**Background**
We supply small flying toys to a large toy brand, which reopens our price every year. It wants a foldable mini camera quadcopter for beginners aged 14 and over, to carry in a coat pocket and fly indoors or in still air. It flies from the brand's 2.4 GHz handset, or from a phone over Wi-Fi. Volume is 200,000 a year.

**Goals**
- Take-off mass of 50 g, on 3.7 V and no more than 13 W in hover.
- At least 5 minutes of hover per charge, and full thrust of at least 1.8 times the weight.
- Folded, with blades fitted, it goes into 100 x 80 x 50 mm.
- Live pictures ahead and straight down. The forward view is aimed by hand from level to at least 50° down, and stays there.
- It senses obstacles on all four sides and above, and shows at dusk which end is the front.

**Constraints**
- Open or folded, an arm holds against 2 N at its rotor axis and yields by 5 N. Pushed past open with 8 N, it doesn't break.
- Each rotor housing takes the brand's clip-on guard. This hooks over a bar 2.2 mm high and 1 mm thick, free over 4.5 mm, at the outer end.
- The battery is changed without tools and goes in only one way up. It charges outside the craft from a 5 V Micro-B cable within 2 hours, and never with the cell below 0 °C or above 45 °C.
- Factory cost is at most 9 US dollars without handset and packing, falling 3% a year for three years.

**Design reasoning**

**Lifting more than 50 g**

1. *Loads.* I estimate shells and turret at 17 g, boards, screws and wire at 7, arms with motors at 15, propellers at 2, camera at 2 and battery at 14. That is about 57 g, not 50, so I size each rotor for 14 g in hover.

2. *Rotors of 60 mm, driven directly.* Hover needs about 0.7 N mm at 16,400 rpm, so the four shafts take 4 x 0.0007 x 1,717 rad/s = 4.8 W. At roughly 55% motor efficiency, plus 0.4 A for the electronics, the cell gives about 10.2 W, or 2.8 A.

3. *Brushed coreless motors, 7 x 16 mm.* They are rated at 0.8 N mm and peak at 1.45, against 0.7 in hover and 1.37 at full throttle. That last 6% rests on an estimate and has to be measured. Brushless motors would last longer, but each needs a three-phase driver; a brushed one needs a single MOSFET and a diode. The cost aim decides this. The rotor runs in the motor's own bearings.

**Getting 60 mm rotors into a pocket**

4. *The arms swing flat against a narrow waist.* A rigid craft 80 mm wide has room for rotors of about 39 mm side by side. For the same lift their ideal power rises by 60/39, which takes hover to about 15 W, over the limit. Folding the arms under the belly also loses: body and turret are 37 mm high, and a 16 mm motor below them makes 53.

5. *Fold geometry.* Each rotor stands 21 mm from its hinge. The front arms swing 113° rearward and the rear arms 120° forward. As one rotor housing passes the other, the axes come within 14.1 mm. The guard bars reach 6.9 mm, which leaves about 0.3 mm, so the arms fold in either order.

**Holding an arm without loose hardware**

6. *The hinges also close the body.* Each arm turns on a 3.3 mm post of the upper shell, in a 3.5 mm bore. A screw through the lower shell enters the post. Four screws do both jobs.

7. *One acetal spring per side.* A friction hinge would loosen as it wears. Instead, a flat spring presses a tooth into one of two notches in each arm's root. Seated, the tongue is bent 0.45 mm; riding over the root, 1.2 mm. I estimate a release force of 3 N open and 2.5 N folded.

8. *One arm for four corners.* It is symmetrical about its length, so one mould replaces a left and right pair. This too serves the price.

9. *Stops.* Pushed the wrong way with 8 N, the arm bears on the slot wall about 4 mm from the hinge: 8 x 21 / 4 = 42 N. A 1 mm shell wall alone is a poor support for that, so a block behind it ties it to the post. The arm's U-section beside the stop sees about 4.4 MPa. The post takes 34 N; its stress is still to be worked out.

**Seeing ahead, below and around**

10. *Cameras.* The front camera turns on a yoke from level to 60° down. An O-ring on each pin is squeezed 25% and gives an estimated 8 N mm; under 2 g at 5.5 mm needs only 0.1. A second camera looks through the belly. One bought Wi-Fi board serves both.

11. *Obstacle turret.* Five infrared LEDs, pulsed in turn, share one receiver. Five separate ranging sensors would cost more. Two white headlamps show the front, but only from ahead.

**A battery for beginners**

12. *A drawer from the tail.* It holds a 380 mAh cell and a 0.3 A charger that reads the cell's thermistor. A rib on top stops it from entering upside down. The latch is a tongue of its floor: lifting the catch 0.9 mm at 13 mm from the root strains it 1.5 x 1.6 x 0.9 / 13² = 1.3%. Pushed on to the lid's bulkhead, 1.2 mm at 12.5 mm, it sees 1.8%. Repeated use has to be tested; if the ABS cracks, the tongue must be thinner.

13. *Supply.* At most 8 A flows. The 25 C cell gives 9.5 A, and two spring fingers per pole carry 4 A each.

14. *Wiring.* Two 30 AWG leads per motor run under the arm and round the hub. Folding winds up 6.5 mm, and a loop inside holds at least 9 mm. All seven wire sockets hang under the flight board, open until the belly goes on.

**Making**

At 200,000 a year, every plastic piece is injection moulded.
- Upper shell, ABS, walls mostly 1 mm: arm slots open downward; one slide for the tail window.
- Lower shell, ABS, 1.2 mm: no slides; four belly windows let the mould form the battery rails.
- Nose, ABS: drawn along the lamps, with two slides for screw holes.
- Turret, ABS: four slides for the ports. Its lid needs none.
- Arms and feet, ABS: drawn vertically; a forked slide forms the foot's barbs.
- Detent springs, acetal: parted at half thickness, so one moulding turned over fits the other side.
- Propellers, polypropylene: two mirrored moulds.
- Camera halves and yoke, ABS: parted through the tilt axis and painted.
- Battery tray and lid, ABS: ultrasonically welded.
- Tail lens, clear polycarbonate.
- Three FR4 boards: etched, placed and soldered. The barometer's foam pad is die cut.
- Bought: motors, cell, cameras, video board, LEDs, receiver, switch, contacts, plugs, O-rings and ten screws.

**Assembly and service**

1. Solder the emitters and receiver to the turret board with its lid on. Set the turret on the deck and drive two screws from inside.
2. Glue the headlamps into the nose and fix it with two screws. Glue in the tail lens.
3. Lay in the detent springs, then screw the flight board under them.
4. Press each motor into an arm, lay its leads and snap on the foot. Push the arms onto their posts and plug in the turret, lamps and motors.
5. Close the camera on its yoke. Cement the yoke into the lower shell, then fit the second camera and the video board.
6. Connect the video lead, close the belly and drive the four pivot screws.
7. Weld the battery, slide it in and press on the propellers.

With the four pivot screws out and the video lead unplugged, the belly comes off, and any arm can be unplugged and drawn off its post.

**Check against the brief**

- Mass 50 g: missed, about 57 g. Cell and motors alone weigh 19.6 g; a smaller cell would cost flight time. Before release, the missing 7 g must come out of the roughly 26 g of ABS in shells, turret, arms and battery case, so their walls have to become over a quarter thinner. The model still has the thicker walls. Whether such walls still fill in the mould and stand the 8 N push has to be tested.
- 3.7 V: met. 13 W in hover: to be tested, about 10.2 W expected.
- 5 minutes: to be tested; 75% of 0.38 Ah at 2.8 A gives 6.1 minutes.
- Thrust 1.8 times weight: to be tested, about 2.0 expected.
- Folded size: met, 87 x 72 x 42 mm with the blades turned lengthwise.
- Arm holding force, 2 to 5 N: to be tested, also after wear and storage, as bent acetal creeps.
- 8 N past open: to be tested.
- Pictures ahead and down: a camera faces each way; the live link is to be tested. Tilt to 50°: met, 60°. Holding the angle: to be tested.
- Obstacles on four sides and above: an emitter faces each way, but the receiver looks up, about 90° off the side echoes. Range to be tested; if the sides fail, receivers must face them.
- Front shown at dusk: only from ahead, by two white lamps. The tail lens has no lamp behind it yet and needs one.
- Guard bar: met, 2.2 mm high, 0.96 to 1.0 mm thick with its draft, and free over 4.8 mm.
- Battery without tools and one way up: met; upside down it is 10.8 mm high, in a 10.1 mm bay.
- Charging within 2 hours: to be tested; 0.38 Ah at 0.3 A takes 76 minutes before the final taper. The 0 to 45 °C limit is also to be tested.
- Flight by handset or phone: to be tested, once the brand gives its radio protocol.
- Cost: not costed; quotes must show 9 dollars, and 3% less a year for three years, before release. Brushed motors, the single arm mould, shared pivot screws and the shared receiver serve it.

Trade-offs I accept: the motors hover at 88% of their rating, and a longer, cooler can doesn't fit the tapered foot. The plastic hinges will wear. The latch's slits leave the battery open to dust.

design.py (build123d, millimetres) builds the pieces and their assembly, and ends with product, the parts list, where each made piece names the folder of its shop programs. Its other words: bodies: what moves as one, the first standing still; joins: how the copies of a body hold; joints: a tree, each at 0 in the pose drawn; after: joints that move first; holds_by: the pair that keeps a setting, or hand, or load; flexible: thin and springy; stops: copies that meet at the end of a range; cables: drawn only; order: each copy with the way it comes from, and how far; show: about six seconds of the product at work; comes_out: pulls right out; bends: pressed aside as the other moves; limbs: a latch, tab or flap that bends as part of its piece; yearly: how many are made in a year; spec: the ratings, loads, sizes and flows of such a product; turn: leaves its place by turning; drives: what moves each axis; tools: tool points with their payload; balances: it walks, flies, swims or balances. Part 1 of 2:

FILE: design.py
"""Folding mini camera quadcopter. The nose points to -y, and +x is the craft's left."""
from functools import cache
from math import asin, copysign, cos, radians, sin, sqrt, tan

from build123d import *


WALL, CASE_WALL = 1, 1.2  # of upper shell and nose; of belly, arms, turret, camera and battery
DRAFT, RIB_DRAFT = 1, 0.6
PLAY = 0.1
SHAFT_GRIP, MOTOR_GRIP = 0.03, 0.05  # interference on a motor's shaft and on its can
SLIP = 2 * PLAY  # on the diameter of what is only put in or glued
FAR = 70  # beyond the craft

# Thread-forming screws
SCREW_D, SCREW_L, NOSE_SCREW_L, SCREW_HEAD_D, SCREW_HEAD_H = 1.4, 6, 8, 2.7, 1.15
PILOT_D, CLEAR_D, WELL_D = 1.2, 1.6, 3.2
WELL_BOSS_D, TIP_ROOM = WELL_D + 2 * WALL, 0.6

# Fuselage heights
BELLY_Z, SEAM_Z, SHELF_Z, CREASE_Z, RIDGE_Z = 4.3, 11, 15.7, 23.4, 29.6
FLOOR_Z = BELLY_Z + CASE_WALL
BELLY_R = 1.5
# Half outlines (x, y, corner radius) from the nose back, and the y of the tail's middle
WAIST = 15.8
SIDE_PLAN = ((19.9, -42, 0), (19.7, -33.5, 12), (WAIST, -18, 30), (WAIST, 34.2, 5.5)), 37.3
DECK_PLAN = ((9.5, -42, 0), (10, -31, 12), (12.3, -15, 40), (9.3, 32.6, 4.5)), 33.9
CROWN = ((-43, 26.8), (-34, 28.4), (-20, 29.1), (0, 28.7), (21, 27.2), (39, 25.2))  # (y, z) along the deck
CROWN_R = 110
SKIRT_FRONT, SKIRT_REAR = -16, 17  # between these the upper shell reaches down to the seam
NOSE_SEAM_Y, NOSE_SEAM_X, NOSE_SEAM_SWEEP = -34.3, 9, 22
FRONT_Y = NOSE_SEAM_Y - PLAY - WALL  # front of the lower shell
FRONT_CORNER_R = 3.5
HOOD_Z, HOOD_SLOPE = 20.6, 22  # below this line the nose runs back to the chin

# Folding arms: hinge (x, y), direction of the open arm and its swing, on the left side
ARM_LENGTH = 21
FRONT_HINGE = (23.3, -28, -30, 113)
REAR_HINGE = (21.4, 27.7, 31, -120)
EAR_R, EAR_LENGTH, EAR_TOP, EAR_BOTTOM, EAR_EDGE_R = 6.05, 13, 23.9, 12.3, 0.5
SLOT_TOP, SLOT_REACH = 20.8, 11
SCOOP_W, SCOOP_END, SCOOP_STEP, SCOOP_DEPTH, SCOOP_FIN = 7, -0.4, 0.5, 1.6, 0.9
POST_D, POST_SHOULDER_D, POST_SOCKET = 3.3, 4.6, 0.5
PIVOT_SEAT_Z = SHELF_Z - POST_SOCKET - CASE_WALL
ARM_W, ARM_STEP_X, ARM_STEP = 6.8, 10.2, 1
ARM_BOTTOM, ARM_TOP = SHELF_Z + PLAY, SLOT_TOP - 2 * PLAY
SILL_Z = ARM_TOP + ARM_STEP
ROOT_R, ROOT_LEAD_IN, ROOT_Z, HUB_R, HUB_BORE = 3.6, 0.5, 18, 2.75, 3.5
CHANNEL_START, WIRE_GAP, CLIP_X, CLIP_GAP = 3.2, 1.5, 13, 1.05  # the channel for the motor's leads, and the clip that pinches them
NOTCH_AT, NOTCH_DEPTH, NOTCH_FLOOR, NOTCH_RAMP = 62, 0.75, 1.8, 60  # two notches in an arm's root, so many degrees from its back
STOP_ANGLES, STOP_GAP, STOP_Z = (5, 80), 0.3, ROOT_Z + 2 * PLAY  # a block behind each open arm's stop: degrees from the arm, gap round its root, underside
STOP_CORE_R, STOP_CORE_D = 3.1, 1.3  # cores the block out under the shoulder's top

# Detent spring, one a side: a bar on two pegs, with a tapered tongue toward each hinge
SPRING_T, SPRING_W, SPRING_EDGE_X, SPRING_PEG_X, SPRING_PEG_Y, SPRING_PEG_D, SPRING_EYE_R = 2, 3.2, 14.7, 12.4, 17.5, 1.8, 2.4
SPRING_PEGS = ((SPRING_PEG_X, -SPRING_PEG_Y), (SPRING_PEG_X, SPRING_PEG_Y))
TONGUE_ROOT, TONGUE_TIP, TONGUE_BLEND = 3.6, 1.2, 1.5
# A tooth stands half the swing from the arm's back, so that it bears on a notch's inner lip and draws the arm onto its stop.
# Its steep flank holds the arm open and its gentle one folded, against about 3 and 2.5 N on the pod: (offset at the nose, slope)
TOOTH_FLANKS = ((0.75, 70), (0.15, 37)), ((0.85, 60), (0.55, 40))  # front, rear
TOOTH_R, TOOTH_L, TOOTH_H, TOOTH_LEAD_IN = 0.3, 1, 2.8, 0.8
TOOTH_BACKING_Z = EAR_TOP - SCOOP_DEPTH - WALL  # a tooth bears on the shoulder here while the arm's root cams it aside
SPRING_PRELOAD = 0.45  # the tongues are drawn unbent, so far into the floors of their notches
TOOTH_NOSE = ROOT_R - NOTCH_DEPTH - SPRING_PRELOAD

# Motor pod and foot
MOTOR_D, MOTOR_L, MOTOR_NOSE_D, SHAFT_D, SHAFT_OUT = 7, 16, 2.5, 1, 5  # coreless motor 7 x 16
MOTOR_TOP = 27.5
BAND_D, CAGE_D, CAGE_TOP, CAGE_HOLE_D = 10.6, 9.6, 28.7, 3.2
WINDOW_W, WINDOW_X = 3.3, 2.95
LOOP_R, LOOP_GAP, LOOP_ANGLE, LOOP_POST, LOOP_Z, LOOP_TOP = 6.95, 0.6, 38, 14, 18, 20.2  # takes a clip-on guard, and passes the other arm's loop in folding
FOOT_PROFILE = ((2.3, 0), (2.75, 7.4), (4.7, 9.4), (5.05, ARM_BOTTOM))  # (r, z)
FOOT_HOLLOW = ((1.25, 1.1), (1.7, 7.8), (3.25, 9.8))
FOOT_WINDOW_W, FOOT_WINDOW_TOP = 2.6, 12.6
HOOK_W, HOOK_Y, HOOK_T, HOOK_BARB, HOOK_TIP = 2.4, 4.5, 1.1, 0.55, 1.4  # the foot's two snap hooks
HOOK_Z = SILL_Z + 2 * PLAY
DUCT_X, DUCT_Z = 4.35, 9.9  # the duct for the leads stands a little proud of the foot

# Propeller 60 mm: (radius, chord, pitch angle, thickness)
PROP_Z, PROP_HUB_D, PROP_HUB_H, HUB_WAIST_Z = 29.1, 4.6, 6.1, 1.3
PROP_BORE_DEPTH, PROP_LEAD_IN = 3.4, 1
BLADE_Z, BLADE_CAMBER, BLADE_EDGE = 3.1, 0.05, 0.2
BLADE = ((1.4, 2.4, 24, 1.1), (3, 3.3, 25, 1.1), (5, 5.2, 25, 1), (8.5, 7.2, 22, 0.95), (13, 8.1, 18, 0.9), (18, 7.8, 15, 0.9),
         (23, 6.7, 12, 0.85), (26.5, 5.4, 10, 0.8), (28.6, 4, 9, 0.75), (29.6, 2.5, 9, 0.7), (30, 1.2, 9, 0.6))
AEROFOIL = ((0, 0), (0.03, 0.55), (0.12, 0.9), (0.3, 1), (0.55, 0.95), (0.8, 0.8), (0.92, 0.6), (1, 0))  # shares of the chord from the nose, and of the swell

# Nose and headlamps
LAMP_X, LAMP_Z, LAMP_Y, BARREL_R, MOUTH_R = 14.6, 23.4, -47.8, 5.08, 4.9
DISH_R, DISH_DEPTH, LAMP_SEAT = 4.1, 1.8, 3.9
SWELL = ((LAMP_X, -39.5, LAMP_Z, 5.04), (14.4, -35, 23.1, 4.9), (13.4, -29, 22.8, 3.3))  # (x, y, z, r) behind each barrel
BRIDGE_Y, BRIDGE_Z, BRIDGE_RAKE, BRIDGE_R, BLEND_R = -40.9, 18.4, 0.8, 2.5, 2.2
NOSE_SCREW_X, NOSE_SCREW_Y, NOSE_SCREW_Z = 16, -33.2, 25.2
LUG_W, LUG_TOP, LUG_BOTTOM = 3.2, 21.3, 16.2
LED_D, LED_FLANGE_D, LED_FLANGE, LED_L, LED_PITCH, LED_LEAD = 3, 3.8, 1, 5.2, 2.54, 0.45  # T-1 package

# Tail lens and power button
LENS_W, LENS_H, LENS_Z, LENS_T, LENS_LAP = 19, 4, 21.2, 1.8, 0.7
BUTTON_Y, BUTTON_R, BUTTON_NECK, BUTTON_ROOT_Y, BUTTON_SLIT = 17.2, 3, 3.2, 21.8, 0.7
BUTTON_RING_R, BUTTON_RING_W, BUTTON_RING_DEPTH, BUTTON_RING_GAP = 1.9, 0.5, 0.12, 1.6
PLUNGER_Y, PLUNGER_D, PLUNGER_GAP = 16, 1.6, 0.1
BUTTON_HINGE_T, BUTTON_HINGE_W, BUTTON_HINGE_Y = 0.7, 8, (19.2, 23.4)  # the neck and the deck round its root are thinned to share the bending

# Obstacle turret: sections (width, length, corner radius)
TURRET_Y, TURRET_Z, TURRET_TOP = -3.7, 27.9, 38.4
TURRET_FOOT, TURRET_HEAD, LID_RIM, LID_RECESS = (20.2, 21.4, 9.4), (20.8, 22, 6.3), (16.8, 18.2, 4.4), (14.6, 16.1, 3.4)
HEAD_CUT, RIM_CUT, RECESS_CUT = 3.5, 2.5, 2  # the two rear corners are cut straight
LID_LAND, LID_FLOOR, LID_TOP, LID_LIP = 0.4, 39.4, 40.2, 0.8
PORT_Z, PORT_D, PORT_BORE, PORT_SIDE, PORT_END = 35.8, 5.1, 3.1, 13.1, 13.9
MOUTH_BEVEL = 0.3  # the ports and the tube narrow behind their mouths
TUBE_AT, TUBE_D, TUBE_BORE, TUBE_TOP = (4.5, -4.5), 4, 2.2, 41.7
RIB_W, RIB_H, RIB_PITCH, RIB_L, RIB_REAR, RIB_FRONT = 0.6, 0.3, 1.7, 2.8, 5.4, -5.2
BARB_X, BARB_L, BARB_Y = 5, 2.2, (1.5, -1.4, -4.3)
TURRET_SCREWS, TURRET_POST_D = ((-4.6, -4.6), (4.6, 4.6)), 3.2
TURRET_BOARD, TURRET_BOARD_Z = (17.6, 18.8, 6.3), 33
TURRET_LEAD_AT, TURRET_PAD_PITCH = (-4.8, 4.8), 1.3
LEAD_SLOT_AT, LEAD_SLOT = (-2.6, 3.5), (3.3, 9.5, 0.5)  # passes the turret's plug
EMITTER_BACK, EMITTER_BEND = 3.8, 2.9  # flange and bend of the leads from the turret's axis
RECEIVER_W, RECEIVER_L, RECEIVER_Y, RECEIVER_Z, RECEIVER_TOP, RECEIVER_DOME_R = 5, 5.8, 0.3, 38.8, 41, 1.4
RECEIVER_PITCH, SHADE_SLOT = 1.27, (3.2, 1)  # a well with a sleeve for its leads shades it from the emitters

# Camera, about its pivot
PIVOT_Y, PIVOT_Z, CAMERA_TILT, TILT_RANGE = -40.65, 11.5, 10, 60
CAMERA_W, CAMERA_H, CAMERA_FRONT, CAMERA_EDGE = 17.6, 10, 5.5, 0.9
CAMERA_LENS_X, CAMERA_PANEL = 1.6, ((-2.8, -3.7), (7.3, -3.7), (7.3, 3.7), (-4.2, 3.7), (-4.9, 0))
PANEL_DEPTH = 0.25
MODULE_W, MODULE_T, MODULE_BARREL_D, MODULE_BARREL_L = 7, 2.6, 6.6, 2.5
PEG_D, PEG_L, PEG_AT = 1.2, 2, ((-5.6, 3.1), (-5.6, -3.1))
PIN_D, EYE_D, RING_BORE, RING_CORD, RING_X, RING_GROOVE = 3.3, 3.5, 2, 1, 8.1, 1.25  # an O-ring on each pin, squeezed 25%, holds the tilt
TAB_X, TAB_W, TAB_T, TAB_R = 4.6, 2.2, CASE_WALL, 7.2  # two tabs limit the tilt, and the flex passes between them
FLEX_SLOT, FLEX_Z, FLEX_T = (5.5, 1.8), -1.6, 0.15
CHIN_Z = SHELF_Z + PLAY / 2
TAB_ANGLE = radians(TILT_RANGE) - asin((CHIN_Z - PIVOT_Z) / TAB_R)  # below the level when the camera looks ahead; at full tilt it meets the chin
TAB_Y, TAB_Z = TAB_R * cos(TAB_ANGLE), -TAB_R * sin(TAB_ANGLE)
TAB_STOP_Z = PIVOT_Z + TAB_Z - TAB_T
YOKE_X, YOKE_ARM_T, YOKE_BOSS_D, YOKE_BOSS_L = 9, 1.6, 6, 3
YOKE_HALF, YOKE_Y, YOKE_T, YOKE_GAP = 12, FRONT_Y + CASE_WALL + 0.12, 1.5, 0.05  # its plate is cemented in a slot behind the front wall
YOKE_NOTCH = 2 * TAB_X + TAB_W + 0.8

# Battery drawer
PACK_W, PACK_FRONT, PACK_REAR, PACK_H, PACK_R = 23.4, -12, 37.6, 9.9, 1.6
PACK_Z, PACK_PLAY, PACK_LEAD_IN = FLOOR_Z + PLAY, 0.2, 0.45
PACK_TOP = PACK_Z + PACK_H
PACK_RIM_Z = PACK_TOP - CASE_WALL
KEY_W, KEY_H = 1, 0.9  # a rib on the lid: upside down, the drawer doesn't enter
CELL_W, CELL_L, CELL_T, CELL_Y = 20, 35, 6, 18.4  # pouch cell 602035; it hangs on the lid, with room below to swell
# The latch is a tongue of the floor. Its thumb pad lies under the charger, ahead of the cell, and the lid's bulkhead is its stop.
LATCH_W, LATCH_T, LATCH_SLIT, LATCH_ROOT, LATCH_CATCH, LATCH_PAD, LATCH_TIP = 10, 1.6, 1, 11.5, -1.5, -6.5, -9.8
LATCH_BARB, LATCH_PAD_H, LATCH_WINDOW, LATCH_PLAY, LATCH_SWING = 1, 1.3, (13, 12), 0.3, 5.5
BULKHEAD_Y, BULKHEAD_W = -1, 10.4
BULKHEAD_Z = PACK_Z + LATCH_T + (LATCH_ROOT - BULKHEAD_Y) * tan(radians(LATCH_SWING))
USB_NOTCH_W, USB_NOTCH_H = 11.4, 4.9  # USB Micro-B
CHARGER_W, CHARGER_L, CHARGER_R, CHARGER_PEGS, CHARGER_BOSS_D = 20.2, 9.2, 0.5, ((-8.2, -7.5), (8.2, -7.5)), 3.4
CHARGER_FRONT, CHARGER_TOP = PACK_FRONT + CASE_WALL + 2 * PLAY, PACK_RIM_Z - 1  # air under the lid, and room for the cell's solder joints
PAD_X, PAD_W, PAD_L = 3.05, 4.9, 9.6
CELL_LEAD_X, CELL_LEAD_Y, CELL_LEAD_HOLE, THERMISTOR_X = 6.4, -3, 1.1, -8.7
CHARGE_LAMP_AT, CHARGE_WINDOW_D = (8.7, -3.6), 2.4
GUIDE_TOP, RAILS, RAIL_REACH, RAIL_RAMP = 9, ((-7, -3), (17, 32)), 1.5, (2.5, 0.6)  # from y to y; each has a ramp toward the tail

# Boards
BOARD_T = 0.8
FLIGHT_W, FLIGHT_FRONT, FLIGHT_REAR, FLIGHT_Z, FLIGHT_R = 24, -26, 28.4, 17.9, 0.6
FLIGHT_HEAD_W, FLIGHT_HEAD_Y = 26.6, -21.5  # it is wider in front, for three sockets side by side
FLIGHT_TOP = FLIGHT_Z + BOARD_T
FLIGHT_SCREWS, FLIGHT_POST_D = ((0, -17.4), (0, 25.4)), 3.3
SPRING_Z = FLIGHT_TOP + PLAY + SPRING_T / 2  # the board's edges keep the detent springs on their pegs
AERIAL_PAD, AERIAL_L, AERIAL_Z, WIRE_HOLE_D = (7, 11.8), 27, FLIGHT_TOP + 4.5, 0.7  # a quarter wave at 2.4 GHz with its rise
BARO_AT = (8.2, 2.6)
# All sockets hang under the flight board, where they are open until the belly goes on
TURRET_PLUG_X, LAMP_PLUG_X, VIDEO_PLUG_X, PLUG_Y = -7.35, 2.5, 9.85, -22.5
PLUG_PITCH, PLUG_H, PLUG_DEPTH, PLUG_MOUTH, PLUG_REACH = 1, 2.9, 4.25, 2.6, 4.6  # JST SH, side entry
MOTOR_PLUG_X, MOTOR_PLUG_Y = 7.6, (-16.4, 25)
MOTOR_PLUG_PITCH, MOTOR_PLUG_W, MOTOR_PLUG_L, MOTOR_PLUG_H, MOTOR_PLUG_REACH = 1.2, 4.2, 4.5, 1.55, 2.5  # Molex Pico-EZmate, pressed in from below
CONTACT_X, CONTACT_Y, CONTACT_W, CONTACT_T, CONTACT_FOOT, CONTACT_REACH, CONTACT_PRELOAD = (1.9, 4.1), 0, 2, 0.15, 3, 6.5, 0.6  # two fingers a pole
SWITCH_W, SWITCH_BODY_H, SWITCH_H, SWITCH_BUTTON_D, SWITCH_SPAN, SWITCH_PITCH, SWITCH_TRAVEL = 6, 3.5, 5, 3.5, 9, 4.5, 0.25
FOAM_W, FOAM_T, FOAM_R = 5, 3, 0.8
VIDEO_W, VIDEO_L, VIDEO_Y, VIDEO_Z = 24, 17, -22.3, 11
FLEX_SOCKET, FLEX_SOCKET_Y = (10, 3, 1), 6.5  # one at each end of the video board
VENT_X, VENT_L, VENT_W = (6.5, 9), 9, 1.2
WIRE_D, SIGNAL_D, WIRE_BEND = 0.55, 0.45, 1.7  # 30 and 32 AWG

LOW = (Align.CENTER, Align.CENTER, Align.MIN)
HIGH = (Align.CENTER, Align.CENTER, Align.MAX)


def lean(height, angle=DRAFT):
    return abs(height) * tan(radians(angle))


def polar(r, angle):
    return r * cos(radians(angle)), r * sin(radians(angle))


def level(z):
    return Plane.XY.offset(z)


def front(y):
    """The plane at y, seen from the nose."""
    return Plane.XZ.offset(-y)


def drafted(sketch, z0, z1, angle=DRAFT):
    """The sketch at z0, drawn to z1 and narrowing by the draft."""
    with BuildPart() as solid:
        extrude(sketch, amount=abs(z1 - z0), taper=angle)
        if solid.part.center().Z * (z1 - z0) < 0:
            mirror(about=Plane.XY, mode=Mode.REPLACE)
    return Pos(0, 0, z0) * solid.part


def boss(at, d, z0, z1, angle=DRAFT):
    """A round boss or core pin, d across at z0."""
    base = Plane((*at, z0), z_dir=(0, 0, 1 if z1 > z0 else -1))
    if not angle:
        return Solid.make_cylinder(d / 2, abs(z1 - z0), base)
    return Solid.make_cone(d / 2, d / 2 - lean(z1 - z0, angle), abs(z1 - z0), base)


def pilot(at, z0, z1):
    """The cored hole that a screw cuts its thread in."""
    return boss(at, PILOT_D, z0, z1, RIB_DRAFT)


def rib(x0, x1, y0, y1, z0, z1, angle=RIB_DRAFT):
    """A rib or steel blade that has these sides at its tip z1 and thickens toward z0."""
    grow = 2 * lean(z1 - z0, angle)
    with BuildSketch() as root:
        with Locations(((x0 + x1) / 2, (y0 + y1) / 2)):
            Rectangle(abs(x1 - x0) + grow, abs(y1 - y0) + grow)
    return drafted(root.sketch, z0, z1, angle)


def both(*shapes):
    """The shapes and their mirror images on the right side."""
    return [*shapes, *(shape.mirror(Plane.YZ) for shape in shapes)]


def rounded(size, inset=0.0, at=(0, 0)):
    with BuildSketch() as section:
        with Locations(at):
            RectangleRounded(size[0] - 2 * inset, size[1] - 2 * inset, size[2] - inset)
    return section.sketch


def sector(r0, r1, start, end):
    with BuildSketch() as ring:
        with BuildLine():
            inner = CenterArc((0, 0), r0, start, end - start)
            outer = CenterArc((0, 0), r1, start, end - start)
            Line(inner @ 0, outer @ 0)
            Line(inner @ 1, outer @ 1)
        make_face()
    return ring.sketch


def outline(plan, inset=0.0):
    """A plan of the fuselage: straight flanks, rounded corners and a bowed tail."""
    half, tail = plan
    left = [(x, y) for x, y, _ in half]
    right = [(-x, y) for x, y in left]
    with BuildSketch() as shape:
        with BuildLine():
            Polyline(*right[::-1], *left)
            ThreePointArc(left[-1], (0, tail), right[-1])
        make_face()
        for _, y, radius in half:
            if radius:
                fillet(shape.vertices().filter_by_position(Axis.Y, y - 0.01, y + 0.01), radius)
        if inset:
            offset(amount=-inset, kind=Kind.INTERSECTION)
    return shape.sketch


@cache
def crown(inset=0.0):
    """All that lies under the crowned deck."""
    half = 22
    drop = CROWN_R - sqrt(CROWN_R**2 - half**2)
    with BuildPart() as solid:
        for y, z in CROWN:
            with BuildSketch(front(y)):
                with BuildLine():
                    top = ThreePointArc((half, z - inset - drop), (0, z - inset), (-half, z - inset - drop))
                    Polyline(top @ 1, (-half, 0), (half, 0), top @ 0)
                make_face()
        loft()
    return solid.part


@cache
def hull(inset=0.0):
    """The upper fuselage: flanks, chamfer and deck."""
    sink = 0.55 * inset
    sections = ((SIDE_PLAN, inset - lean(CREASE_Z - BELLY_Z), BELLY_Z), (SIDE_PLAN, inset, CREASE_Z - sink), (DECK_PLAN, inset, RIDGE_Z - sink))
    with BuildPart() as solid:
        loft([Pos(0, 0, z) * outline(plan, step) for plan, step, z in sections], ruled=True)
        add(crown(inset), mode=Mode.INTERSECT)
    return solid.part


@cache
def tub(inset=0.0):
    """The lower fuselage."""
    half, tail = SIDE_PLAN
    plan = ((WAIST, FRONT_Y + lean(CREASE_Z - SHELF_Z), FRONT_CORNER_R), half[-1]), tail
    top = SHELF_Z + (1 if inset else 0)
    with BuildPart() as solid:
        add(drafted(outline(plan, inset - lean(CREASE_Z - SHELF_Z) - lean(top - SHELF_Z)), top, BELLY_Z + inset))
        fillet(solid.faces().sort_by(Axis.Z)[0].edges(), BELLY_R - inset)
    return solid.part


@cache
def below_seam():
    """All that lies under the stepped seam between the two shells."""
    slant = lean(SHELF_Z - SEAM_Z, 8)
    with BuildPart() as solid:
        with BuildSketch(Plane.YZ):
            Polygon((-FAR, -FAR), (FAR, -FAR), (FAR, SHELF_Z), (SKIRT_REAR, SHELF_Z), (SKIRT_REAR - slant, SEAM_Z),
                    (SKIRT_FRONT + slant, SEAM_Z), (SKIRT_FRONT, SHELF_Z), (-FAR, SHELF_Z), align=None)
        extrude(amount=FAR, both=True)
    return solid.part


def under_hood(ahead=0.0):
    """The room under the upper shell's two hoods, where the lamp barrels run back to the chin."""
    y, z, reach = NOSE_SEAM_Y - ahead, HOOD_Z - ahead, 14
    with BuildPart() as solid:
        with BuildSketch(Plane.YZ):
            Polygon((y + lean(z), 0), (y, z), (y - reach, z + lean(reach, HOOD_SLOPE)), (y - reach, 0), align=None)
        extrude(amount=FAR, both=True)
    return solid.part


@cache
def behind_nose(ahead=0.0):
    """All that lies behind the swept seam of the nose, moved ahead by so much."""
    y, wide = NOSE_SEAM_Y - ahead, 36
    swept = y - lean(wide - NOSE_SEAM_X, NOSE_SEAM_SWEEP)
    with BuildSketch() as plan:
        Polygon((-wide, swept), (-NOSE_SEAM_X, y), (NOSE_SEAM_X, y), (wide, swept), (wide, FAR), (-wide, FAR), align=None)
        fillet(plan.vertices().filter_by_position(Axis.Y, y - 0.01, y + 0.01), 5)
    with BuildPart() as solid:
        add(Pos(0, -lean(RIDGE_Z - SEAM_Z)) * drafted(plan.sketch, SEAM_Z, TURRET_TOP))
        add(under_hood(ahead), mode=Mode.SUBTRACT)
    return solid.part


def on_hinge(hinge):
    """The frame of an open arm: x runs out along it."""
    return Location((hinge[0], hinge[1], 0), (0, 0, hinge[2]))


def ear_plan(inset=0.0):
    with BuildSketch() as plan:
        with Locations((-EAR_LENGTH / 2, 0)):
            SlotCenterToCenter(EAR_LENGTH, 2 * (EAR_R - inset))
    return plan.sketch


def arm_slot(hinge):
    """What the arm sweeps in its shoulder; the two ends are its stops."""
    swing = hinge[3]
    side = ARM_W / 2 * (1 if swing > 0 else -1) + lean(PLAY)
    folded = [Vector(x, side).rotate(Axis.Z, swing) for x in (SLOT_REACH, 0)]
    with BuildSketch() as fan:
        with BuildLine():
            Polyline((0, -side), (SLOT_REACH, -side), polar(SLOT_REACH + 5, swing / 2), *folded, close=True)
        make_face()
    return on_hinge(hinge) * drafted(fan.sketch, SHELF_Z, SLOT_TOP)


def upper_ear(scooped):
    with BuildPart() as ear:
        add(drafted(ear_plan(), SHELF_Z, EAR_TOP))
        fillet(ear.faces().sort_by(Axis.Z)[-1].edges(), EAR_EDGE_R)
        if scooped:
            with BuildPart(mode=Mode.SUBTRACT):
                add(drafted(rounded((EAR_LENGTH, SCOOP_W, 2.4), at=(SCOOP_END - EAR_LENGTH / 2, 0)), EAR_TOP, EAR_TOP - SCOOP_STEP, 10))
            groove = (SCOOP_W - 2 * SCOOP_FIN) / 3 - 0.1
            start, end = SCOOP_END - 1.6, SCOOP_END - 7
            for y in (-groove - SCOOP_FIN, 0, groove + SCOOP_FIN):  # three ramps between two fins
                with BuildSketch(front(y)):
                    Polygon((start, EAR_TOP), (-EAR_LENGTH, EAR_TOP), (-EAR_LENGTH, EAR_TOP - SCOOP_DEPTH),
                            (end, EAR_TOP - SCOOP_DEPTH), (start, EAR_TOP - SCOOP_STEP), align=None)
                extrude(amount=groove / 2, both=True, mode=Mode.SUBTRACT)
    return ear.part


def pivot_post(hinge, roof):
    """The post that an arm turns on."""
    tip = SHELF_Z - POST_SOCKET
    with BuildPart() as post:
        add(boss(hinge[:2], POST_SHOULDER_D, roof + WALL / 2, SLOT_TOP))
        add(boss(hinge[:2], POST_D, SLOT_TOP, tip, RIB_DRAFT))
        chamfer(post.faces().sort_by(Axis.Z)[0].edges(), 0.15)
        add(pilot(hinge[:2], tip, roof), mode=Mode.SUBTRACT)
    return post.part


def stop_block(hinge):
    """Backs the wall that the open arm bears on, and ties it to the post; the motor's leads pass under it."""
    start, end = sorted(-copysign(angle, hinge[3]) for angle in STOP_ANGLES)
    with BuildPart() as block:
        add(drafted(sector(POST_D / 2, EAR_R, start, end), EAR_TOP, STOP_Z))
        add(boss((0, 0), 2 * (ROOT_R + STOP_GAP), STOP_Z, SLOT_TOP), mode=Mode.SUBTRACT)
        add(boss(polar(STOP_CORE_R, (start + end) / 2), STOP_CORE_D, SLOT_TOP, EAR_TOP), mode=Mode.SUBTRACT)
    return on_hinge(hinge) * block.part


def keyhole(grow):
    with BuildSketch() as tab:
        with Locations((0, BUTTON_Y)):
            Circle(BUTTON_R + grow)
            Rectangle(BUTTON_NECK + 2 * grow, BUTTON_ROOT_Y - BUTTON_Y, align=(Align.CENTER, Align.MIN))
        fillet(tab.vertices().filter_by_position(Axis.Y, BUTTON_Y + 1, BUTTON_ROOT_Y - 0.5), 1.4 - grow)
    return tab.sketch


def tooth_place(hinge):
    """The frame of a detent tooth: x runs out from the hinge through it."""
    return on_hinge(hinge) * Rot(0, 0, 180 + hinge[3] / 2)


def key_notch():
    """The way for the battery's key through the tail wall."""
    half = KEY_W / 2 + PACK_PLAY + PLAY
    return rib(-half, half, PACK_REAR - 3, PACK_REAR + 1, SHELF_Z - 1, PACK_TOP + KEY_H + PACK_PLAY)


def on_turret(at):
    return at[0], at[1] + TURRET_Y


def lens_window(inset=0.0):
    """The window for the tail lens, drawn from behind."""
    with BuildPart() as window:
        with BuildSketch(Plane((0, SIDE_PLAN[1] + LENS_T + 1, LENS_Z), x_dir=(1, 0, 0), z_dir=(0, -1, 0))):
            add(rounded((LENS_W, LENS_H, 1.3), LENS_LAP + inset))
        extrude(amount=LENS_T + 4, taper=DRAFT)
    return window.part


def nose_screw_well():
    return boss((NOSE_SCREW_X, NOSE_SCREW_Y), WELL_D + 0.2, RIDGE_Z, NOSE_SCREW_Z)


def make_upper_shell():
    roofs = ((FRONT_HINGE, EAR_TOP - WALL), (REAR_HINGE, TOOTH_BACKING_Z))
    seat = on_turret((0, 0))
    with BuildPart() as swell:  # carries the line of a lamp barrel back into the chamfer
        for x, y, z, r in SWELL:
            with BuildSketch(front(y)):
                with Locations((x, z)):
                    Circle(r)
        loft()
    with BuildPart() as room:
        add(hull(WALL))
        add(both(*(on_hinge(hinge) * drafted(ear_plan(WALL), SHELF_Z - 1, roof) for hinge, roof in roofs)))
        add(both(stop_block(FRONT_HINGE), stop_block(REAR_HINGE)), mode=Mode.SUBTRACT)
        add(drafted(rounded(TURRET_FOOT, -WALL, seat), RIDGE_Z, TURRET_Z - WALL), mode=Mode.SUBTRACT)
        # bosses for the nose screws, tied into the flanks
        with BuildSketch(mode=Mode.PRIVATE) as tied:
            with Locations((NOSE_SCREW_X + 2, NOSE_SCREW_Y)):
                SlotCenterToCenter(4, WELL_BOSS_D + 0.4)
        add(both(drafted(tied.sketch, RIDGE_Z, LUG_TOP)), mode=Mode.SUBTRACT)
        # posts for the flight board, pegs and backing ribs for the detent springs, and the button's plunger and thin hinge
        add([boss(at, FLIGHT_POST_D + 0.2, RIDGE_Z, FLIGHT_TOP, RIB_DRAFT) for at in FLIGHT_SCREWS], mode=Mode.SUBTRACT)
        with BuildSketch(mode=Mode.PRIVATE) as shoulders:
            with Locations(*[((x + WAIST - WALL) / 2, y) for x, y in SPRING_PEGS]):
                SlotCenterToCenter(WAIST - WALL - SPRING_PEG_X, SPRING_PEG_D + 0.8)
        shoulder_z = SPRING_Z + SPRING_T / 2 + PLAY
        add(both(*(drafted(face, RIDGE_Z, shoulder_z) for face in shoulders.sketch.faces())), mode=Mode.SUBTRACT)
        add(both(*(boss(at, SPRING_PEG_D, shoulder_z, FLIGHT_TOP) for at in SPRING_PEGS)), mode=Mode.SUBTRACT)
        add(both(tooth_place(FRONT_HINGE) * rib(0, EAR_R + WALL / 2, -WALL / 2, WALL / 2, EAR_TOP, TOOTH_BACKING_Z)), mode=Mode.SUBTRACT)
        add(boss((0, PLUNGER_Y), PLUNGER_D, RIDGE_Z, FLIGHT_TOP + SWITCH_H + PLUNGER_GAP), mode=Mode.SUBTRACT)
        add(rib(-BUTTON_HINGE_W / 2, BUTTON_HINGE_W / 2, *BUTTON_HINGE_Y, CREASE_Z, RIDGE_Z, 0) & crown(BUTTON_HINGE_T))
    with BuildPart() as shell:
        add(hull())
        add(both(swell.part, on_hinge(FRONT_HINGE) * upper_ear(False), on_hinge(REAR_HINGE) * upper_ear(True)))
        add(room.part, mode=Mode.SUBTRACT)
        add(both(arm_slot(FRONT_HINGE), arm_slot(REAR_HINGE)), mode=Mode.SUBTRACT)
        add(below_seam(), mode=Mode.SUBTRACT)
        add(behind_nose(), mode=Mode.INTERSECT)
        add(both(*(pivot_post(hinge, roof) for hinge, roof in roofs)))
        # the turret's seat, its two hollow posts and the slot for its lead
        add(drafted(rounded(TURRET_FOOT, -PLAY - lean(2), seat), TURRET_Z + 2, TURRET_Z), mode=Mode.SUBTRACT)
        for at in map(on_turret, TURRET_SCREWS):
            add(boss(at, WELL_BOSS_D + 0.1, TURRET_Z, TURRET_BOARD_Z))
            add(boss(at, WELL_D + 0.1, TURRET_Z - WALL, TURRET_BOARD_Z - WALL), mode=Mode.SUBTRACT)
            add(boss(at, CLEAR_D, TURRET_Z, TURRET_BOARD_Z, 0), mode=Mode.SUBTRACT)
        add(drafted(rounded(LEAD_SLOT, at=on_turret(LEAD_SLOT_AT)), TURRET_Z - WALL, TURRET_Z, 0), mode=Mode.SUBTRACT)
        # the power button is a tab of the deck
        with BuildSketch(level(CREASE_Z + 1)):
            add(keyhole(BUTTON_SLIT))
            add(keyhole(0), mode=Mode.SUBTRACT)
            with Locations(*[(side * (BUTTON_NECK + BUTTON_SLIT) / 2, BUTTON_ROOT_Y) for side in (1, -1)]):
                Circle(BUTTON_SLIT / 2)
        extrude(amount=RIDGE_Z - CREASE_Z, mode=Mode.SUBTRACT)
        with BuildPart(mode=Mode.SUBTRACT):
            with BuildSketch(level(CREASE_Z)):
                with Locations((0, BUTTON_Y)):
                    Circle(BUTTON_RING_R)
                    Circle(BUTTON_RING_R - BUTTON_RING_W, mode=Mode.SUBTRACT)
                    Rectangle(BUTTON_RING_GAP, BUTTON_R, align=(Align.CENTER, Align.MAX), mode=Mode.SUBTRACT)
                    Rectangle(BUTTON_RING_W, BUTTON_RING_R + BUTTON_RING_W, align=(Align.CENTER, Align.MAX))
            extrude(amount=RIDGE_Z - CREASE_Z)
            add(crown(BUTTON_RING_DEPTH), mode=Mode.SUBTRACT)
        add(both(nose_screw_well(), boss((NOSE_SCREW_X, NOSE_SCREW_Y), CLEAR_D + 0.1, NOSE_SCREW_Z, LUG_TOP)), mode=Mode.SUBTRACT)
        add([pilot(at, FLIGHT_TOP, FLIGHT_Z + SCREW_L + TIP_ROOM) for at in FLIGHT_SCREWS], mode=Mode.SUBTRACT)
        add([lens_window(), key_notch()], mode=Mode.SUBTRACT)
    return shell.part


def lower_shell_notches():
    """The ways through the lower shell's end walls: battery, yoke arms, and the camera's tabs and flex."""
    top, wall_y = SHELF_Z + 1, (FRONT_Y - 2, FRONT_Y + CASE_WALL + 0.3)
    bay = PACK_W / 2 + PACK_PLAY
    return [rib(-bay, bay, PACK_REAR - 5, PACK_REAR + 2, top, FLOOR_Z),
            rib(-YOKE_NOTCH / 2, YOKE_NOTCH / 2, *wall_y, top, TAB_STOP_Z),
            *both(rib(YOKE_X - PLAY, YOKE_X + YOKE_ARM_T + PLAY, *wall_y, top, PIVOT_Z - YOKE_BOSS_D / 2))]


def rail_windows():
    """The cavity reaches up through the belly to form the underside of each of the battery's rails, with its ramp."""
    bay, z, (run, rise) = PACK_W / 2 + PACK_PLAY, PACK_TOP + PLAY, RAIL_RAMP
    windows = []
    for start, end in RAILS:
        with BuildPart() as window:
            with BuildSketch(Plane.YZ):
                Polygon((start - 1, 0), (end + run, 0), (end + run, z + 2 * rise), (end - run, z), (start - 1, z), align=None)
            extrude(amount=WAIST)
            add(rib(bay - RAIL_REACH - 0.2, bay, start - 0.2, end + 0.2, BELLY_Z - 1, z + WALL), mode=Mode.INTERSECT)
        windows.append(window.part)
    return both(*windows)


def make_lower_shell():
    bay, plate = PACK_W / 2 + PACK_PLAY, SHELF_Z - CASE_WALL
    rail_z = PACK_TOP + PLAY
    with BuildPart() as shelf:  # closes the flare behind each lamp
        add(drafted(outline(SIDE_PLAN, -lean(CREASE_Z - SHELF_Z)), SHELF_Z, plate))
        add(rib(YOKE_HALF, FAR, FRONT_Y + PLAY, FRONT_HINGE[1], SHELF_Z, SEAM_Z, 0), mode=Mode.INTERSECT)
    with BuildPart() as ear:
        add(drafted(ear_plan(), SHELF_Z, EAR_BOTTOM))
        fillet(ear.faces().sort_by(Axis.Z)[0].edges(), 0.3)
        add(drafted(ear_plan(CASE_WALL + PLAY / 2), EAR_BOTTOM, plate), mode=Mode.SUBTRACT)
        add(boss((0, 0), HUB_BORE + 2 * WALL, plate, PIVOT_SEAT_Z))
        add(boss((0, 0), POST_D + PLAY, SHELF_Z, SHELF_Z - POST_SOCKET, 0), mode=Mode.SUBTRACT)
        add(boss((0, 0), CLEAR_D, SHELF_Z, EAR_BOTTOM, 0), mode=Mode.SUBTRACT)
    with BuildPart() as room:
        add(tub(CASE_WALL))
        add(both(rib(bay, bay + CASE_WALL - PLAY / 2, PACK_FRONT - CASE_WALL, PACK_REAR - WALL / 2, BELLY_Z, GUIDE_TOP),
                 rib(LATCH_WINDOW[0] / 2 + WALL, bay + WALL / 2, PACK_FRONT - CASE_WALL, PACK_FRONT, BELLY_Z, GUIDE_TOP - 0.4)), mode=Mode.SUBTRACT)
        # ledges for the video board, and the ribs that make a slot for the yoke
        edge, across = VIDEO_W / 2, (VIDEO_Y - CASE_WALL / 2, VIDEO_Y + CASE_WALL / 2)
        add(both(rib(edge - CASE_WALL - PLAY, edge - PLAY, VIDEO_Y - VIDEO_L / 2 + 1, VIDEO_Y + VIDEO_L / 2 - 1, BELLY_Z, VIDEO_Z),
                 rib(edge + PLAY, WAIST, *across, BELLY_Z, VIDEO_Z + BOARD_T),
                 rib(edge - WALL, WAIST, *across, BELLY_Z, VIDEO_Z - PLAY, DRAFT)), mode=Mode.SUBTRACT)
        behind_yoke = YOKE_Y + YOKE_T + YOKE_GAP
        add(both(rib(YOKE_X, WAIST, behind_yoke, behind_yoke + CASE_WALL, BELLY_Z, PIVOT_Z + 2)), mode=Mode.SUBTRACT)
        # the downward camera's seat; two ribs set its holder square to the craft
        seat, flat = BELLY_Z + MODULE_BARREL_L, (MODULE_W + PLAY) / 2
        add(boss((0, VIDEO_Y), MODULE_BARREL_D + SLIP + 2 * CASE_WALL, BELLY_Z, seat), mode=Mode.SUBTRACT)
        add(both(rib(flat, flat + CASE_WALL, VIDEO_Y - flat, VIDEO_Y + flat, BELLY_Z, seat + MODULE_T / 2)), mode=Mode.SUBTRACT)
    with BuildPart() as shell:
        add(tub())
        add(both(shelf.part, on_hinge(FRONT_HINGE) * ear.part, on_hinge(REAR_HINGE) * ear.part))
        add(room.part, mode=Mode.SUBTRACT)
        add(below_seam(), mode=Mode.INTERSECT)
        # rails hold the battery down from the mouth on, and keep the rear motors' leads out of its bay
        for start, end in RAILS:
            add(both(rib(bay - PLAY, bay + CASE_WALL, start, end, FLOOR_Z - PLAY, rail_z + CASE_WALL),
                     rib(bay - RAIL_REACH, bay + WALL / 2, start + PLAY, end - PLAY, rail_z, rail_z + CASE_WALL, 0)))
        add(lower_shell_notches() + rail_windows(), mode=Mode.SUBTRACT)
        # belly: downward camera, vents under the video board and the latch window
        with BuildSketch(level(BELLY_Z)):
            with Locations((0, VIDEO_Y)):
                Circle((MODULE_BARREL_D + SLIP) / 2)
            with Locations(*[(side * x, VIDEO_Y) for x in VENT_X for side in (1, -1)]):
                SlotOverall(VENT_L, VENT_W, rotation=90)
            with Locations((0, LATCH_CATCH + LATCH_PLAY - LATCH_WINDOW[1] / 2)):
                RectangleRounded(*LATCH_WINDOW, 1.2)
        extrude(amount=MODULE_BARREL_L, mode=Mode.SUBTRACT)
    return shell.part


def barrel(profile):
    """A solid of revolution about the left lamp's axis, from (r, y) points."""
    with BuildPart() as solid:
        with BuildSketch(level(LAMP_Z)):
            Polygon(*[(LAMP_X + r, y) for r, y in profile], align=None)
        revolve(axis=Axis((LAMP_X, 0, LAMP_Z), (0, 1, 0)))
    return solid.part


def bridge(inset=0.0):
    """The block between the lamp barrels."""
    back, top = NOSE_SEAM_Y + 2, CROWN[1][1] - 0.55 - inset
    with BuildPart() as solid:
        with BuildSketch(Plane.YZ) as side:
            Polygon((BRIDGE_Y + BRIDGE_RAKE + inset, BRIDGE_Z + inset + 0.2), (back, BRIDGE_Z + inset), (back, top + 2),
                    (BRIDGE_Y + inset, top - 0.3), align=None)
            fillet(side.vertices().sort_by(Axis.X)[0], BRIDGE_R - inset)
        extrude(amount=LAMP_X - 2, both=True)
        add(crown(inset), mode=Mode.INTERSECT)
    return solid.part


def lug_pilots():
    return both(pilot((NOSE_SCREW_X, NOSE_SCREW_Y), LUG_TOP + PLAY, LUG_BOTTOM - 0.5))

def make_nose():
    back, seat, bore = NOSE_SEAM_Y + 2, LAMP_Y + LAMP_SEAT, (LED_D + PLAY) / 2
    collar, cored = bore + WALL + PLAY / 2, LAMP_Y + DISH_DEPTH + 0.6  # behind the dish
    with BuildPart() as lamp:
        add(barrel(((0, LAMP_Y), (MOUTH_R, LAMP_Y), (BARREL_R + 0.08, back), (0, back))))
        fillet(lamp.faces().sort_by(Axis.Y)[0].edges(), 0.3)
    with BuildPart() as chin:  # closes the fuselage under the barrels
        add(rib(-LAMP_X - MOUTH_R, LAMP_X + MOUTH_R, FRONT_Y, back, CHIN_Z, LAMP_Z - 0.6, 0))
    with BuildPart() as blend:  # from the bridge's face into a barrel
        with BuildSketch(level(LAMP_Z)):
            with Locations((LAMP_X, BRIDGE_Y + BRIDGE_RAKE - BLEND_R)):
                Rectangle(MOUTH_R + BLEND_R, BLEND_R + PLAY, align=Align.MIN)
                with Locations((MOUTH_R + BLEND_R, 0)):
                    Circle(BLEND_R, mode=Mode.SUBTRACT)
        revolve(axis=Axis((LAMP_X, 0, LAMP_Z), (0, 1, 0)))
        add(Pos(0, -BLEND_R, 2 * PLAY) * bridge(), mode=Mode.INTERSECT)
        add(crown(2 * PLAY), mode=Mode.INTERSECT)
    with BuildPart() as nose:
        add([*both(lamp.part, blend.part), bridge(), chin.part])
        add(both(barrel(((0, seat), (collar, seat), (collar + PLAY / 2, cored), (MOUTH_R - WALL, cored - 0.7), (BARREL_R - WALL + 0.05, back), (0, back)))), mode=Mode.SUBTRACT)
        add(bridge(WALL), mode=Mode.SUBTRACT)
        add(both(barrel(((0, LAMP_Y), (DISH_R, LAMP_Y), (bore, LAMP_Y + DISH_DEPTH), (bore, seat), (0, seat)))), mode=Mode.SUBTRACT)
        add(behind_nose(PLAY), mode=Mode.SUBTRACT)
        # a rib along the floor of each barrel ends in a lug that takes a screw
        with BuildPart(mode=Mode.PRIVATE) as lug:
            with BuildSketch(front(NOSE_SCREW_Y + LUG_W / 2)):
                with Locations((NOSE_SCREW_X, LUG_BOTTOM)):
                    Rectangle(LUG_W, LUG_TOP - LUG_BOTTOM - PLAY / 5, align=(Align.CENTER, Align.MIN))
            extrude(amount=NOSE_SCREW_Y + LUG_W / 2 - cored + 0.8, taper=-RIB_DRAFT)
            inside = barrel(((0, LAMP_Y), (MOUTH_R - WALL / 2, LAMP_Y), (BARREL_R - WALL / 2, back), (0, back)))
            add(inside + rib(0, FAR, FRONT_Y + WALL / 2, 0, SHELF_Z, LAMP_Z, 0), mode=Mode.INTERSECT)
        add(both(lug.part))
        add(lug_pilots(), mode=Mode.SUBTRACT)
    return nose.part


def make_tail_lens():
    with BuildPart() as lens:
        with BuildSketch(Plane((0, SIDE_PLAN[1] - 2, LENS_Z), x_dir=(1, 0, 0), z_dir=(0, 1, 0))):
            add(rounded((LENS_W, LENS_H, 1.3)))
        extrude(amount=LENS_T + 3, taper=2 * DRAFT)
        add(drafted(outline(SIDE_PLAN, -LENS_T - 0.3), LENS_Z - LENS_H, CREASE_Z, 5), mode=Mode.INTERSECT)
        add(hull(), mode=Mode.SUBTRACT)
        with BuildPart():  # the plug that is glued in the window
            add(lens_window(PLAY))
            add(drafted(outline(SIDE_PLAN, -LENS_T / 2), SHELF_Z, CREASE_Z, 0), mode=Mode.INTERSECT)
            add(drafted(outline(SIDE_PLAN, WALL - 0.1), SHELF_Z, CREASE_Z, 0), mode=Mode.SUBTRACT)
    return lens.part


def faceted(size, cut):
    """A section of the turret's head: round corners in front, cut ones behind."""
    with BuildSketch() as section:
        Rectangle(*size[:2])
        chamfer(section.vertices().group_by(Axis.Y)[-1], cut)
        fillet(section.vertices().group_by(Axis.Y)[0], size[2])
    return section.sketch


def turret_body(inset=0.0):
    head = rounded(TURRET_HEAD, inset) if inset else faceted(TURRET_HEAD, HEAD_CUT)
    with BuildPart() as solid:
        loft([Pos(0, 0, TURRET_Z) * rounded(TURRET_FOOT, inset), Pos(0, 0, TURRET_TOP) * head], ruled=True)
    return solid.part


def port_planes():
    """For each port: a plane through the turret's axis that looks out along it, and its reach."""
    return [(Plane((0, 0, PORT_Z), x_dir=(0, 0, 1), z_dir=(*polar(1, angle), 0)), PORT_END if angle % 180 else PORT_SIDE) for angle in range(0, 360, 90)]


def make_turret():
    root = TURRET_FOOT[0] / 2 - 1
    with BuildPart() as turret:
        add(turret_body())
        for plane, reach in port_planes():
            with BuildSketch(plane.offset(root)):
                Circle(PORT_D / 2)
            extrude(amount=reach - root, taper=RIB_DRAFT)
        add(turret_body(CASE_WALL), mode=Mode.SUBTRACT)
        for plane, reach in port_planes():
            with BuildSketch(plane.offset(reach)):
                Circle(PORT_BORE / 2)
            extrude(amount=root - reach - CASE_WALL / 2, taper=DRAFT, mode=Mode.SUBTRACT)
            with BuildSketch(plane.offset(reach)):
                Circle(PORT_BORE / 2 + MOUTH_BEVEL)
            extrude(amount=-2.5 * MOUTH_BEVEL, taper=30, mode=Mode.SUBTRACT)
    return turret.part


def receiver_well():
    """The receiver's seat in the lid, and the slot for its leads."""
    (x, y), half_w, half_l = (size / 2 for size in SHADE_SLOT), RECEIVER_W / 2 + PLAY, RECEIVER_L / 2 + PLAY
    return [rib(-half_w, half_w, RECEIVER_Y - half_l, RECEIVER_Y + half_l, LID_TOP, RECEIVER_Z),
            rib(-x, x, -y, y, LID_TOP, TURRET_BOARD_Z + BOARD_T)]


def make_turret_lid():
    board_top, head = TURRET_BOARD_Z + BOARD_T, faceted(TURRET_HEAD, HEAD_CUT)
    with BuildPart() as lid:
        loft([Pos(0, 0, TURRET_TOP) * head, Pos(0, 0, TURRET_TOP + LID_LAND) * head, Pos(0, 0, LID_TOP) * faceted(LID_RIM, RIM_CUT)], ruled=True)
        add(drafted(faceted(LID_RECESS, RECESS_CUT), LID_TOP, LID_FLOOR, 10), mode=Mode.SUBTRACT)
        with BuildSketch(level(LID_FLOOR)):
            with Locations((0, RIB_REAR)):
                with GridLocations(RIB_PITCH, 0, 6, 1):
                    SlotOverall(RIB_L, RIB_W, rotation=90)
            with Locations((-RIB_PITCH / 2, RIB_FRONT)):
                with GridLocations(RIB_PITCH, 0, 3, 1):
                    SlotOverall(RIB_L, RIB_W, rotation=90)
            for side, barbs in ((-1, BARB_Y), (1, BARB_Y[:2])):  # a spine with slanted barbs on each side
                with Locations(*[(side * BARB_X, y) for y in barbs]):
                    SlotOverall(BARB_L, RIB_W, rotation=side * 40)
                with Locations((side * (BARB_X - 0.75), (barbs[0] + barbs[-1]) / 2 - 1.7)):
                    SlotOverall(barbs[0] - barbs[-1] + 2.4, RIB_W, rotation=90)
        extrude(amount=RIB_H)
        add(boss(TUBE_AT, TUBE_D, LID_FLOOR, TUBE_TOP))
        with BuildSketch(level(TURRET_TOP)):  # locating lip
            add(rounded(TURRET_HEAD, CASE_WALL + 2 * PLAY))
            add(rounded(TURRET_HEAD, CASE_WALL + WALL + 2 * PLAY), mode=Mode.SUBTRACT)
        extrude(amount=-LID_LIP)
        add([boss(at, TURRET_POST_D, TURRET_TOP, board_top) for at in TURRET_SCREWS])
        add([pilot(at, board_top, TURRET_BOARD_Z - WALL + SCREW_L + TIP_ROOM) for at in TURRET_SCREWS], mode=Mode.SUBTRACT)
        # the well's floor, and its sleeve down to the board, shut the receiver off from the emitters' chamber
        grow, x, y = 2 * (PLAY + WALL), SHADE_SLOT[0] / 2 + WALL, SHADE_SLOT[1] / 2 + CASE_WALL
        add(drafted(rounded((RECEIVER_W + grow, RECEIVER_L + grow, WALL), at=(0, RECEIVER_Y)), TURRET_TOP, RECEIVER_Z - WALL))
        add(rib(-x, x, -y, y, TURRET_TOP, board_top))
        add(receiver_well(), mode=Mode.SUBTRACT)
        add(boss(TUBE_AT, TUBE_BORE, TUBE_TOP, TURRET_TOP), mode=Mode.SUBTRACT)
        add(boss(TUBE_AT, TUBE_BORE + 2 * MOUTH_BEVEL, TUBE_TOP, TUBE_TOP - 2.5 * MOUTH_BEVEL, 30), mode=Mode.SUBTRACT)
        add(boss(TUBE_AT, LED_D, TURRET_TOP, LID_FLOOR - 0.3, 38), mode=Mode.SUBTRACT)  # room for the emitter's dome
    return lid.part


def cage_windows():
    """Four windows between the pillars of a pod, open to above."""
    window = rib(WINDOW_X, LOOP_R, -WINDOW_W / 2, WINDOW_W / 2, CAGE_TOP + 1, SILL_Z)
    return [Pos(ARM_LENGTH, 0) * window.rotate(Axis.Z, angle) for angle in range(0, 360, 90)]


def under_loop():
    """The room under the guard loop; two low ribs stay on the band."""
    return Pos(ARM_LENGTH, 0) * drafted(sector(BAND_D / 2 + LOOP_GAP / 2, LOOP_R + 1, -LOOP_ANGLE - 2, LOOP_ANGLE + 2), ARM_BOTTOM, LOOP_Z, 0)


def wedge(nose, flanks, length, side=1):
    """Corners of a blunt wedge that points to -x; its first flank lies on this side of the x axis."""
    (first, first_slope), (second, second_slope) = flanks
    return [(nose + length, side * (first + lean(length, 90 - first_slope))), (nose, side * first),
            (nose, -side * second), (nose + length, -side * (second + lean(length, 90 - second_slope)))]


def hook_grooves():
    """A groove on each side of the band; a foot's hook rises in it and catches the sill of the window."""
    groove = rib(-HOOK_W / 2 - 1.5 * PLAY, HOOK_W / 2 + 1.5 * PLAY, HOOK_Y - PLAY / 2, LOOP_R, SILL_Z, ARM_BOTTOM)
    return [Pos(ARM_LENGTH, 0) * groove.rotate(Axis.Z, angle) for angle in (0, 180)]


def make_arm():
    pod, top, roof = (ARM_LENGTH, 0), SILL_Z, ARM_TOP - WALL
    channel, band_x = ARM_W / 2 - CASE_WALL, ARM_LENGTH - BAND_D / 2
    with BuildPart() as arm:
        with BuildSketch(Plane.XZ):
            Polygon((0, ROOT_Z), (CHANNEL_START, ROOT_Z), (CHANNEL_START + 0.1, ARM_BOTTOM), (ARM_LENGTH, ARM_BOTTOM), (ARM_LENGTH, top),
                    (ARM_STEP_X + ARM_STEP, top), (ARM_STEP_X, ARM_TOP), (0, ARM_TOP), align=None)
        extrude(amount=ARM_W, both=True)
        with BuildSketch(mode=Mode.PRIVATE) as beam:
            Rectangle(3 * ARM_LENGTH, ARM_W)
        add(drafted(beam.sketch, ARM_BOTTOM, top), mode=Mode.INTERSECT)
        add([boss((0, 0), 2 * ROOT_R, ROOT_Z, ARM_TOP - ROOT_LEAD_IN, 0), boss((0, 0), 2 * ROOT_R, ARM_TOP - ROOT_LEAD_IN, ARM_TOP, 45)])
        # the wire channel under the beam, with its clip
        add(rib(CHANNEL_START - 0.5, ARM_LENGTH, -channel, channel, ARM_BOTTOM, ROOT_Z, 0), mode=Mode.SUBTRACT)
        add(rib(ROOT_R + WALL, ARM_LENGTH, -channel + 0.05, channel - 0.05, ROOT_Z, roof), mode=Mode.SUBTRACT)
        add(rib(ARM_STEP_X + 1.5 * ARM_STEP, ARM_LENGTH, -channel + 0.08, channel - 0.08, roof, roof + ARM_STEP), mode=Mode.SUBTRACT)
        for side in (1, -1):
            add(rib(CLIP_X - WALL / 2, CLIP_X + WALL / 2, side * CLIP_GAP / 2, side * (channel + WALL / 2), top - WALL / 2, ARM_BOTTOM + 0.6))
        add(boss((0, 0), 2 * HUB_R, ARM_BOTTOM, ROOT_Z, 0))
        # pod: band, cage and the loop for a guard
        add(boss(pod, BAND_D, ARM_BOTTOM, top))
        add(boss(pod, CAGE_D, top, CAGE_TOP))
        fillet(arm.faces().sort_by(Axis.Z)[-1].edges(), 0.6)
        with BuildSketch(mode=Mode.PRIVATE) as loop:
            with Locations(pod):
                add(sector(BAND_D / 2 - 0.5, LOOP_R, -LOOP_ANGLE, LOOP_ANGLE))
                add(sector(MOTOR_D / 2, BAND_D / 2 + LOOP_GAP, LOOP_POST - LOOP_ANGLE, LOOP_ANGLE - LOOP_POST), mode=Mode.SUBTRACT)
        add(drafted(loop.sketch, ARM_BOTTOM, LOOP_TOP, RIB_DRAFT))
        add(under_loop(), mode=Mode.SUBTRACT)
        add(boss(pod, MOTOR_D - MOTOR_GRIP, ARM_BOTTOM, MOTOR_TOP, 0), mode=Mode.SUBTRACT)
        add(boss(pod, MOTOR_D - MOTOR_GRIP + 2 * lean(roof + 1 - ARM_BOTTOM, RIB_DRAFT), ARM_BOTTOM, roof + 1, RIB_DRAFT), mode=Mode.SUBTRACT)
        add(boss(pod, MOTOR_D + 0.6, ARM_BOTTOM, ARM_BOTTOM + 0.4, 45), mode=Mode.SUBTRACT)  # lead-in
        add(boss(pod, CAGE_HOLE_D, CAGE_TOP, MOTOR_TOP, 0), mode=Mode.SUBTRACT)
        add(cage_windows(), mode=Mode.SUBTRACT)
        add(rib(band_x - 1, ARM_LENGTH, -WIRE_GAP / 2, WIRE_GAP / 2, ARM_BOTTOM, roof - 0.5), mode=Mode.SUBTRACT)
        add(hook_grooves(), mode=Mode.SUBTRACT)
        # root: the notches for the open and the folded position, and the bore
        with BuildSketch(level(ROOT_Z)):
            with Locations(*[Rot(0, 0, 180 + side * NOTCH_AT) for side in (1, -1)]):
                Polygon(*wedge(ROOT_R - NOTCH_DEPTH, [(NOTCH_FLOOR / 2, NOTCH_RAMP)] * 2, NOTCH_DEPTH), align=None)
        extrude(amount=ARM_TOP - ROOT_Z, mode=Mode.SUBTRACT)
        add(boss((0, 0), HUB_BORE, ARM_BOTTOM, ARM_TOP, 0), mode=Mode.SUBTRACT)
    return arm.part


def detent_tooth(flanks, side):
    """Both ends lean back, so that the arm's root cams the tooth aside whichever way up the spring lies."""
    end, land, reach = TOOTH_H / 2, TOOTH_H / 2 - TOOTH_LEAD_IN, TOOTH_L + TONGUE_TIP
    with BuildPart() as tooth:
        for z, retreat in ((-end, TOOTH_LEAD_IN), (-land, 0), (land, 0), (end, TOOTH_LEAD_IN)):
            with BuildSketch(level(z)) as section:
                Polygon(*wedge(TOOTH_NOSE + retreat, flanks, reach + PLAY, side), align=None)
                fillet(section.vertices().group_by(Axis.X)[0], TOOTH_R)
        loft(ruled=True)
        with BuildSketch():  # its back is cut away to clear the shoulder's wall
            Polygon(*wedge(TOOTH_NOSE - PLAY, flanks, TOOTH_L, side), (TOOTH_NOSE + reach, side * TOOTH_R), align=None)
        extrude(amount=end, both=True, mode=Mode.INTERSECT)
    return tooth.part


def make_detent_spring():
    """The left spring; turned over, it is the right one."""
    hinges, sides = (FRONT_HINGE, REAR_HINGE), (-1, 1)
    eyes = [Vector(peg) - (PLAY, 0) for peg in SPRING_PEGS]  # the preload draws each eye against its peg
    with BuildPart() as spring:
        with BuildSketch() as plan:
            with Locations((SPRING_EDGE_X, 0)):
                Rectangle(SPRING_W, 2 * SPRING_PEG_Y, align=(Align.MAX, Align.CENTER))
            for hinge, side, eye, slot in zip(hinges, sides, eyes, (PLAY, 3 * PLAY)):
                tip = (tooth_place(hinge) * Pos(TOOTH_NOSE + TOOTH_L + TONGUE_TIP / 2, side * TOOTH_R)).position
                across = (tip - eye).normalized().rotate(Axis.Z, 90) / 2
                Polygon(eye + across * TONGUE_ROOT, eye - across * TONGUE_ROOT, tip - across * TONGUE_TIP, tip + across * TONGUE_TIP, align=None)
                with Locations(eye):
                    Circle(SPRING_EYE_R)
                    SlotCenterToCenter(slot, SPRING_PEG_D + SLIP, rotation=90, mode=Mode.SUBTRACT)
            fillet(plan.face().outer_wire().vertices().filter_by_position(Axis.X, 0, SPRING_PEG_X), TONGUE_BLEND)
        extrude(amount=SPRING_T / 2, both=True)
        add([tooth_place(hinge) * detent_tooth(flanks, side) for hinge, flanks, side in zip(hinges, TOOTH_FLANKS, sides)])
    return spring.part


def foot_windows():
    """Three windows in a foot, open to below; the duct takes the fourth place."""
    window = rib(WINDOW_X, LOOP_R, -FOOT_WINDOW_W / 2, FOOT_WINDOW_W / 2, 0, FOOT_WINDOW_TOP)
    return [window.rotate(Axis.Z, angle) for angle in (-90, 0, 90)]


def make_foot():
    bore, shoulder = (MOTOR_D - MOTOR_GRIP) / 2, MOTOR_TOP - MOTOR_L - 2 * PLAY  # the can's rim stops on this ledge
    with BuildPart() as foot:
        with BuildSketch(Plane.XZ) as profile:
            Polygon((0, 0), *FOOT_PROFILE, (bore + 0.3, ARM_BOTTOM), (bore, ARM_BOTTOM - 0.3), (bore, shoulder),
                    (FOOT_HOLLOW[-1][0], shoulder), *FOOT_HOLLOW[::-1], (0, FOOT_HOLLOW[0][1]), align=None)
            for (r, z), radius in zip(FOOT_PROFILE, (0.7, 2, 1.5)):
                fillet(profile.vertices().sort_by_distance((r, z))[0], radius)
        revolve(axis=Axis.Z)
        with BuildSketch(mode=Mode.PRIVATE) as duct:  # the motor's leads rise in it
            with Locations((-DUCT_X + 0.2, 0)):
                RectangleRounded(2 * WALL + 0.5, WIRE_GAP + 2 * WALL + 0.2, 0.8)
        add(drafted(duct.sketch, ARM_BOTTOM, DUCT_Z - WALL))
        add([boss((0, 0), 2 * bore, ARM_BOTTOM, shoulder, 0), boss((0, 0), 2 * FOOT_HOLLOW[-1][0], shoulder, FOOT_HOLLOW[-1][1], 0)], mode=Mode.SUBTRACT)
        with BuildSketch(mode=Mode.PRIVATE) as width:
            Rectangle(HOOK_W, 2 * (HOOK_Y + HOOK_T))
        with BuildPart(mode=Mode.PRIVATE) as hook:
            with BuildSketch(Plane.YZ):
                barb, root, tip = HOOK_Y - HOOK_BARB, FOOT_WINDOW_TOP + 0.3, HOOK_Z + HOOK_TIP
                Polygon((HOOK_Y, root), (LOOP_R, root + 2), (LOOP_R, tip), (HOOK_Y + PLAY, tip), (barb, HOOK_Z + 0.3), (barb, HOOK_Z), (HOOK_Y, HOOK_Z), align=None)
            extrude(amount=HOOK_W, both=True)
            add(drafted(width.sketch, ARM_BOTTOM, tip, RIB_DRAFT) + drafted(width.sketch, ARM_BOTTOM, root, RIB_DRAFT), mode=Mode.INTERSECT)
        with PolarLocations(0, 2):
            add(hook.part)
        add(rib(-DUCT_X, 0, -WIRE_GAP / 2, WIRE_GAP / 2, ARM_BOTTOM, DUCT_Z), mode=Mode.SUBTRACT)
        add(foot_windows(), mode=Mode.SUBTRACT)
    return foot.part
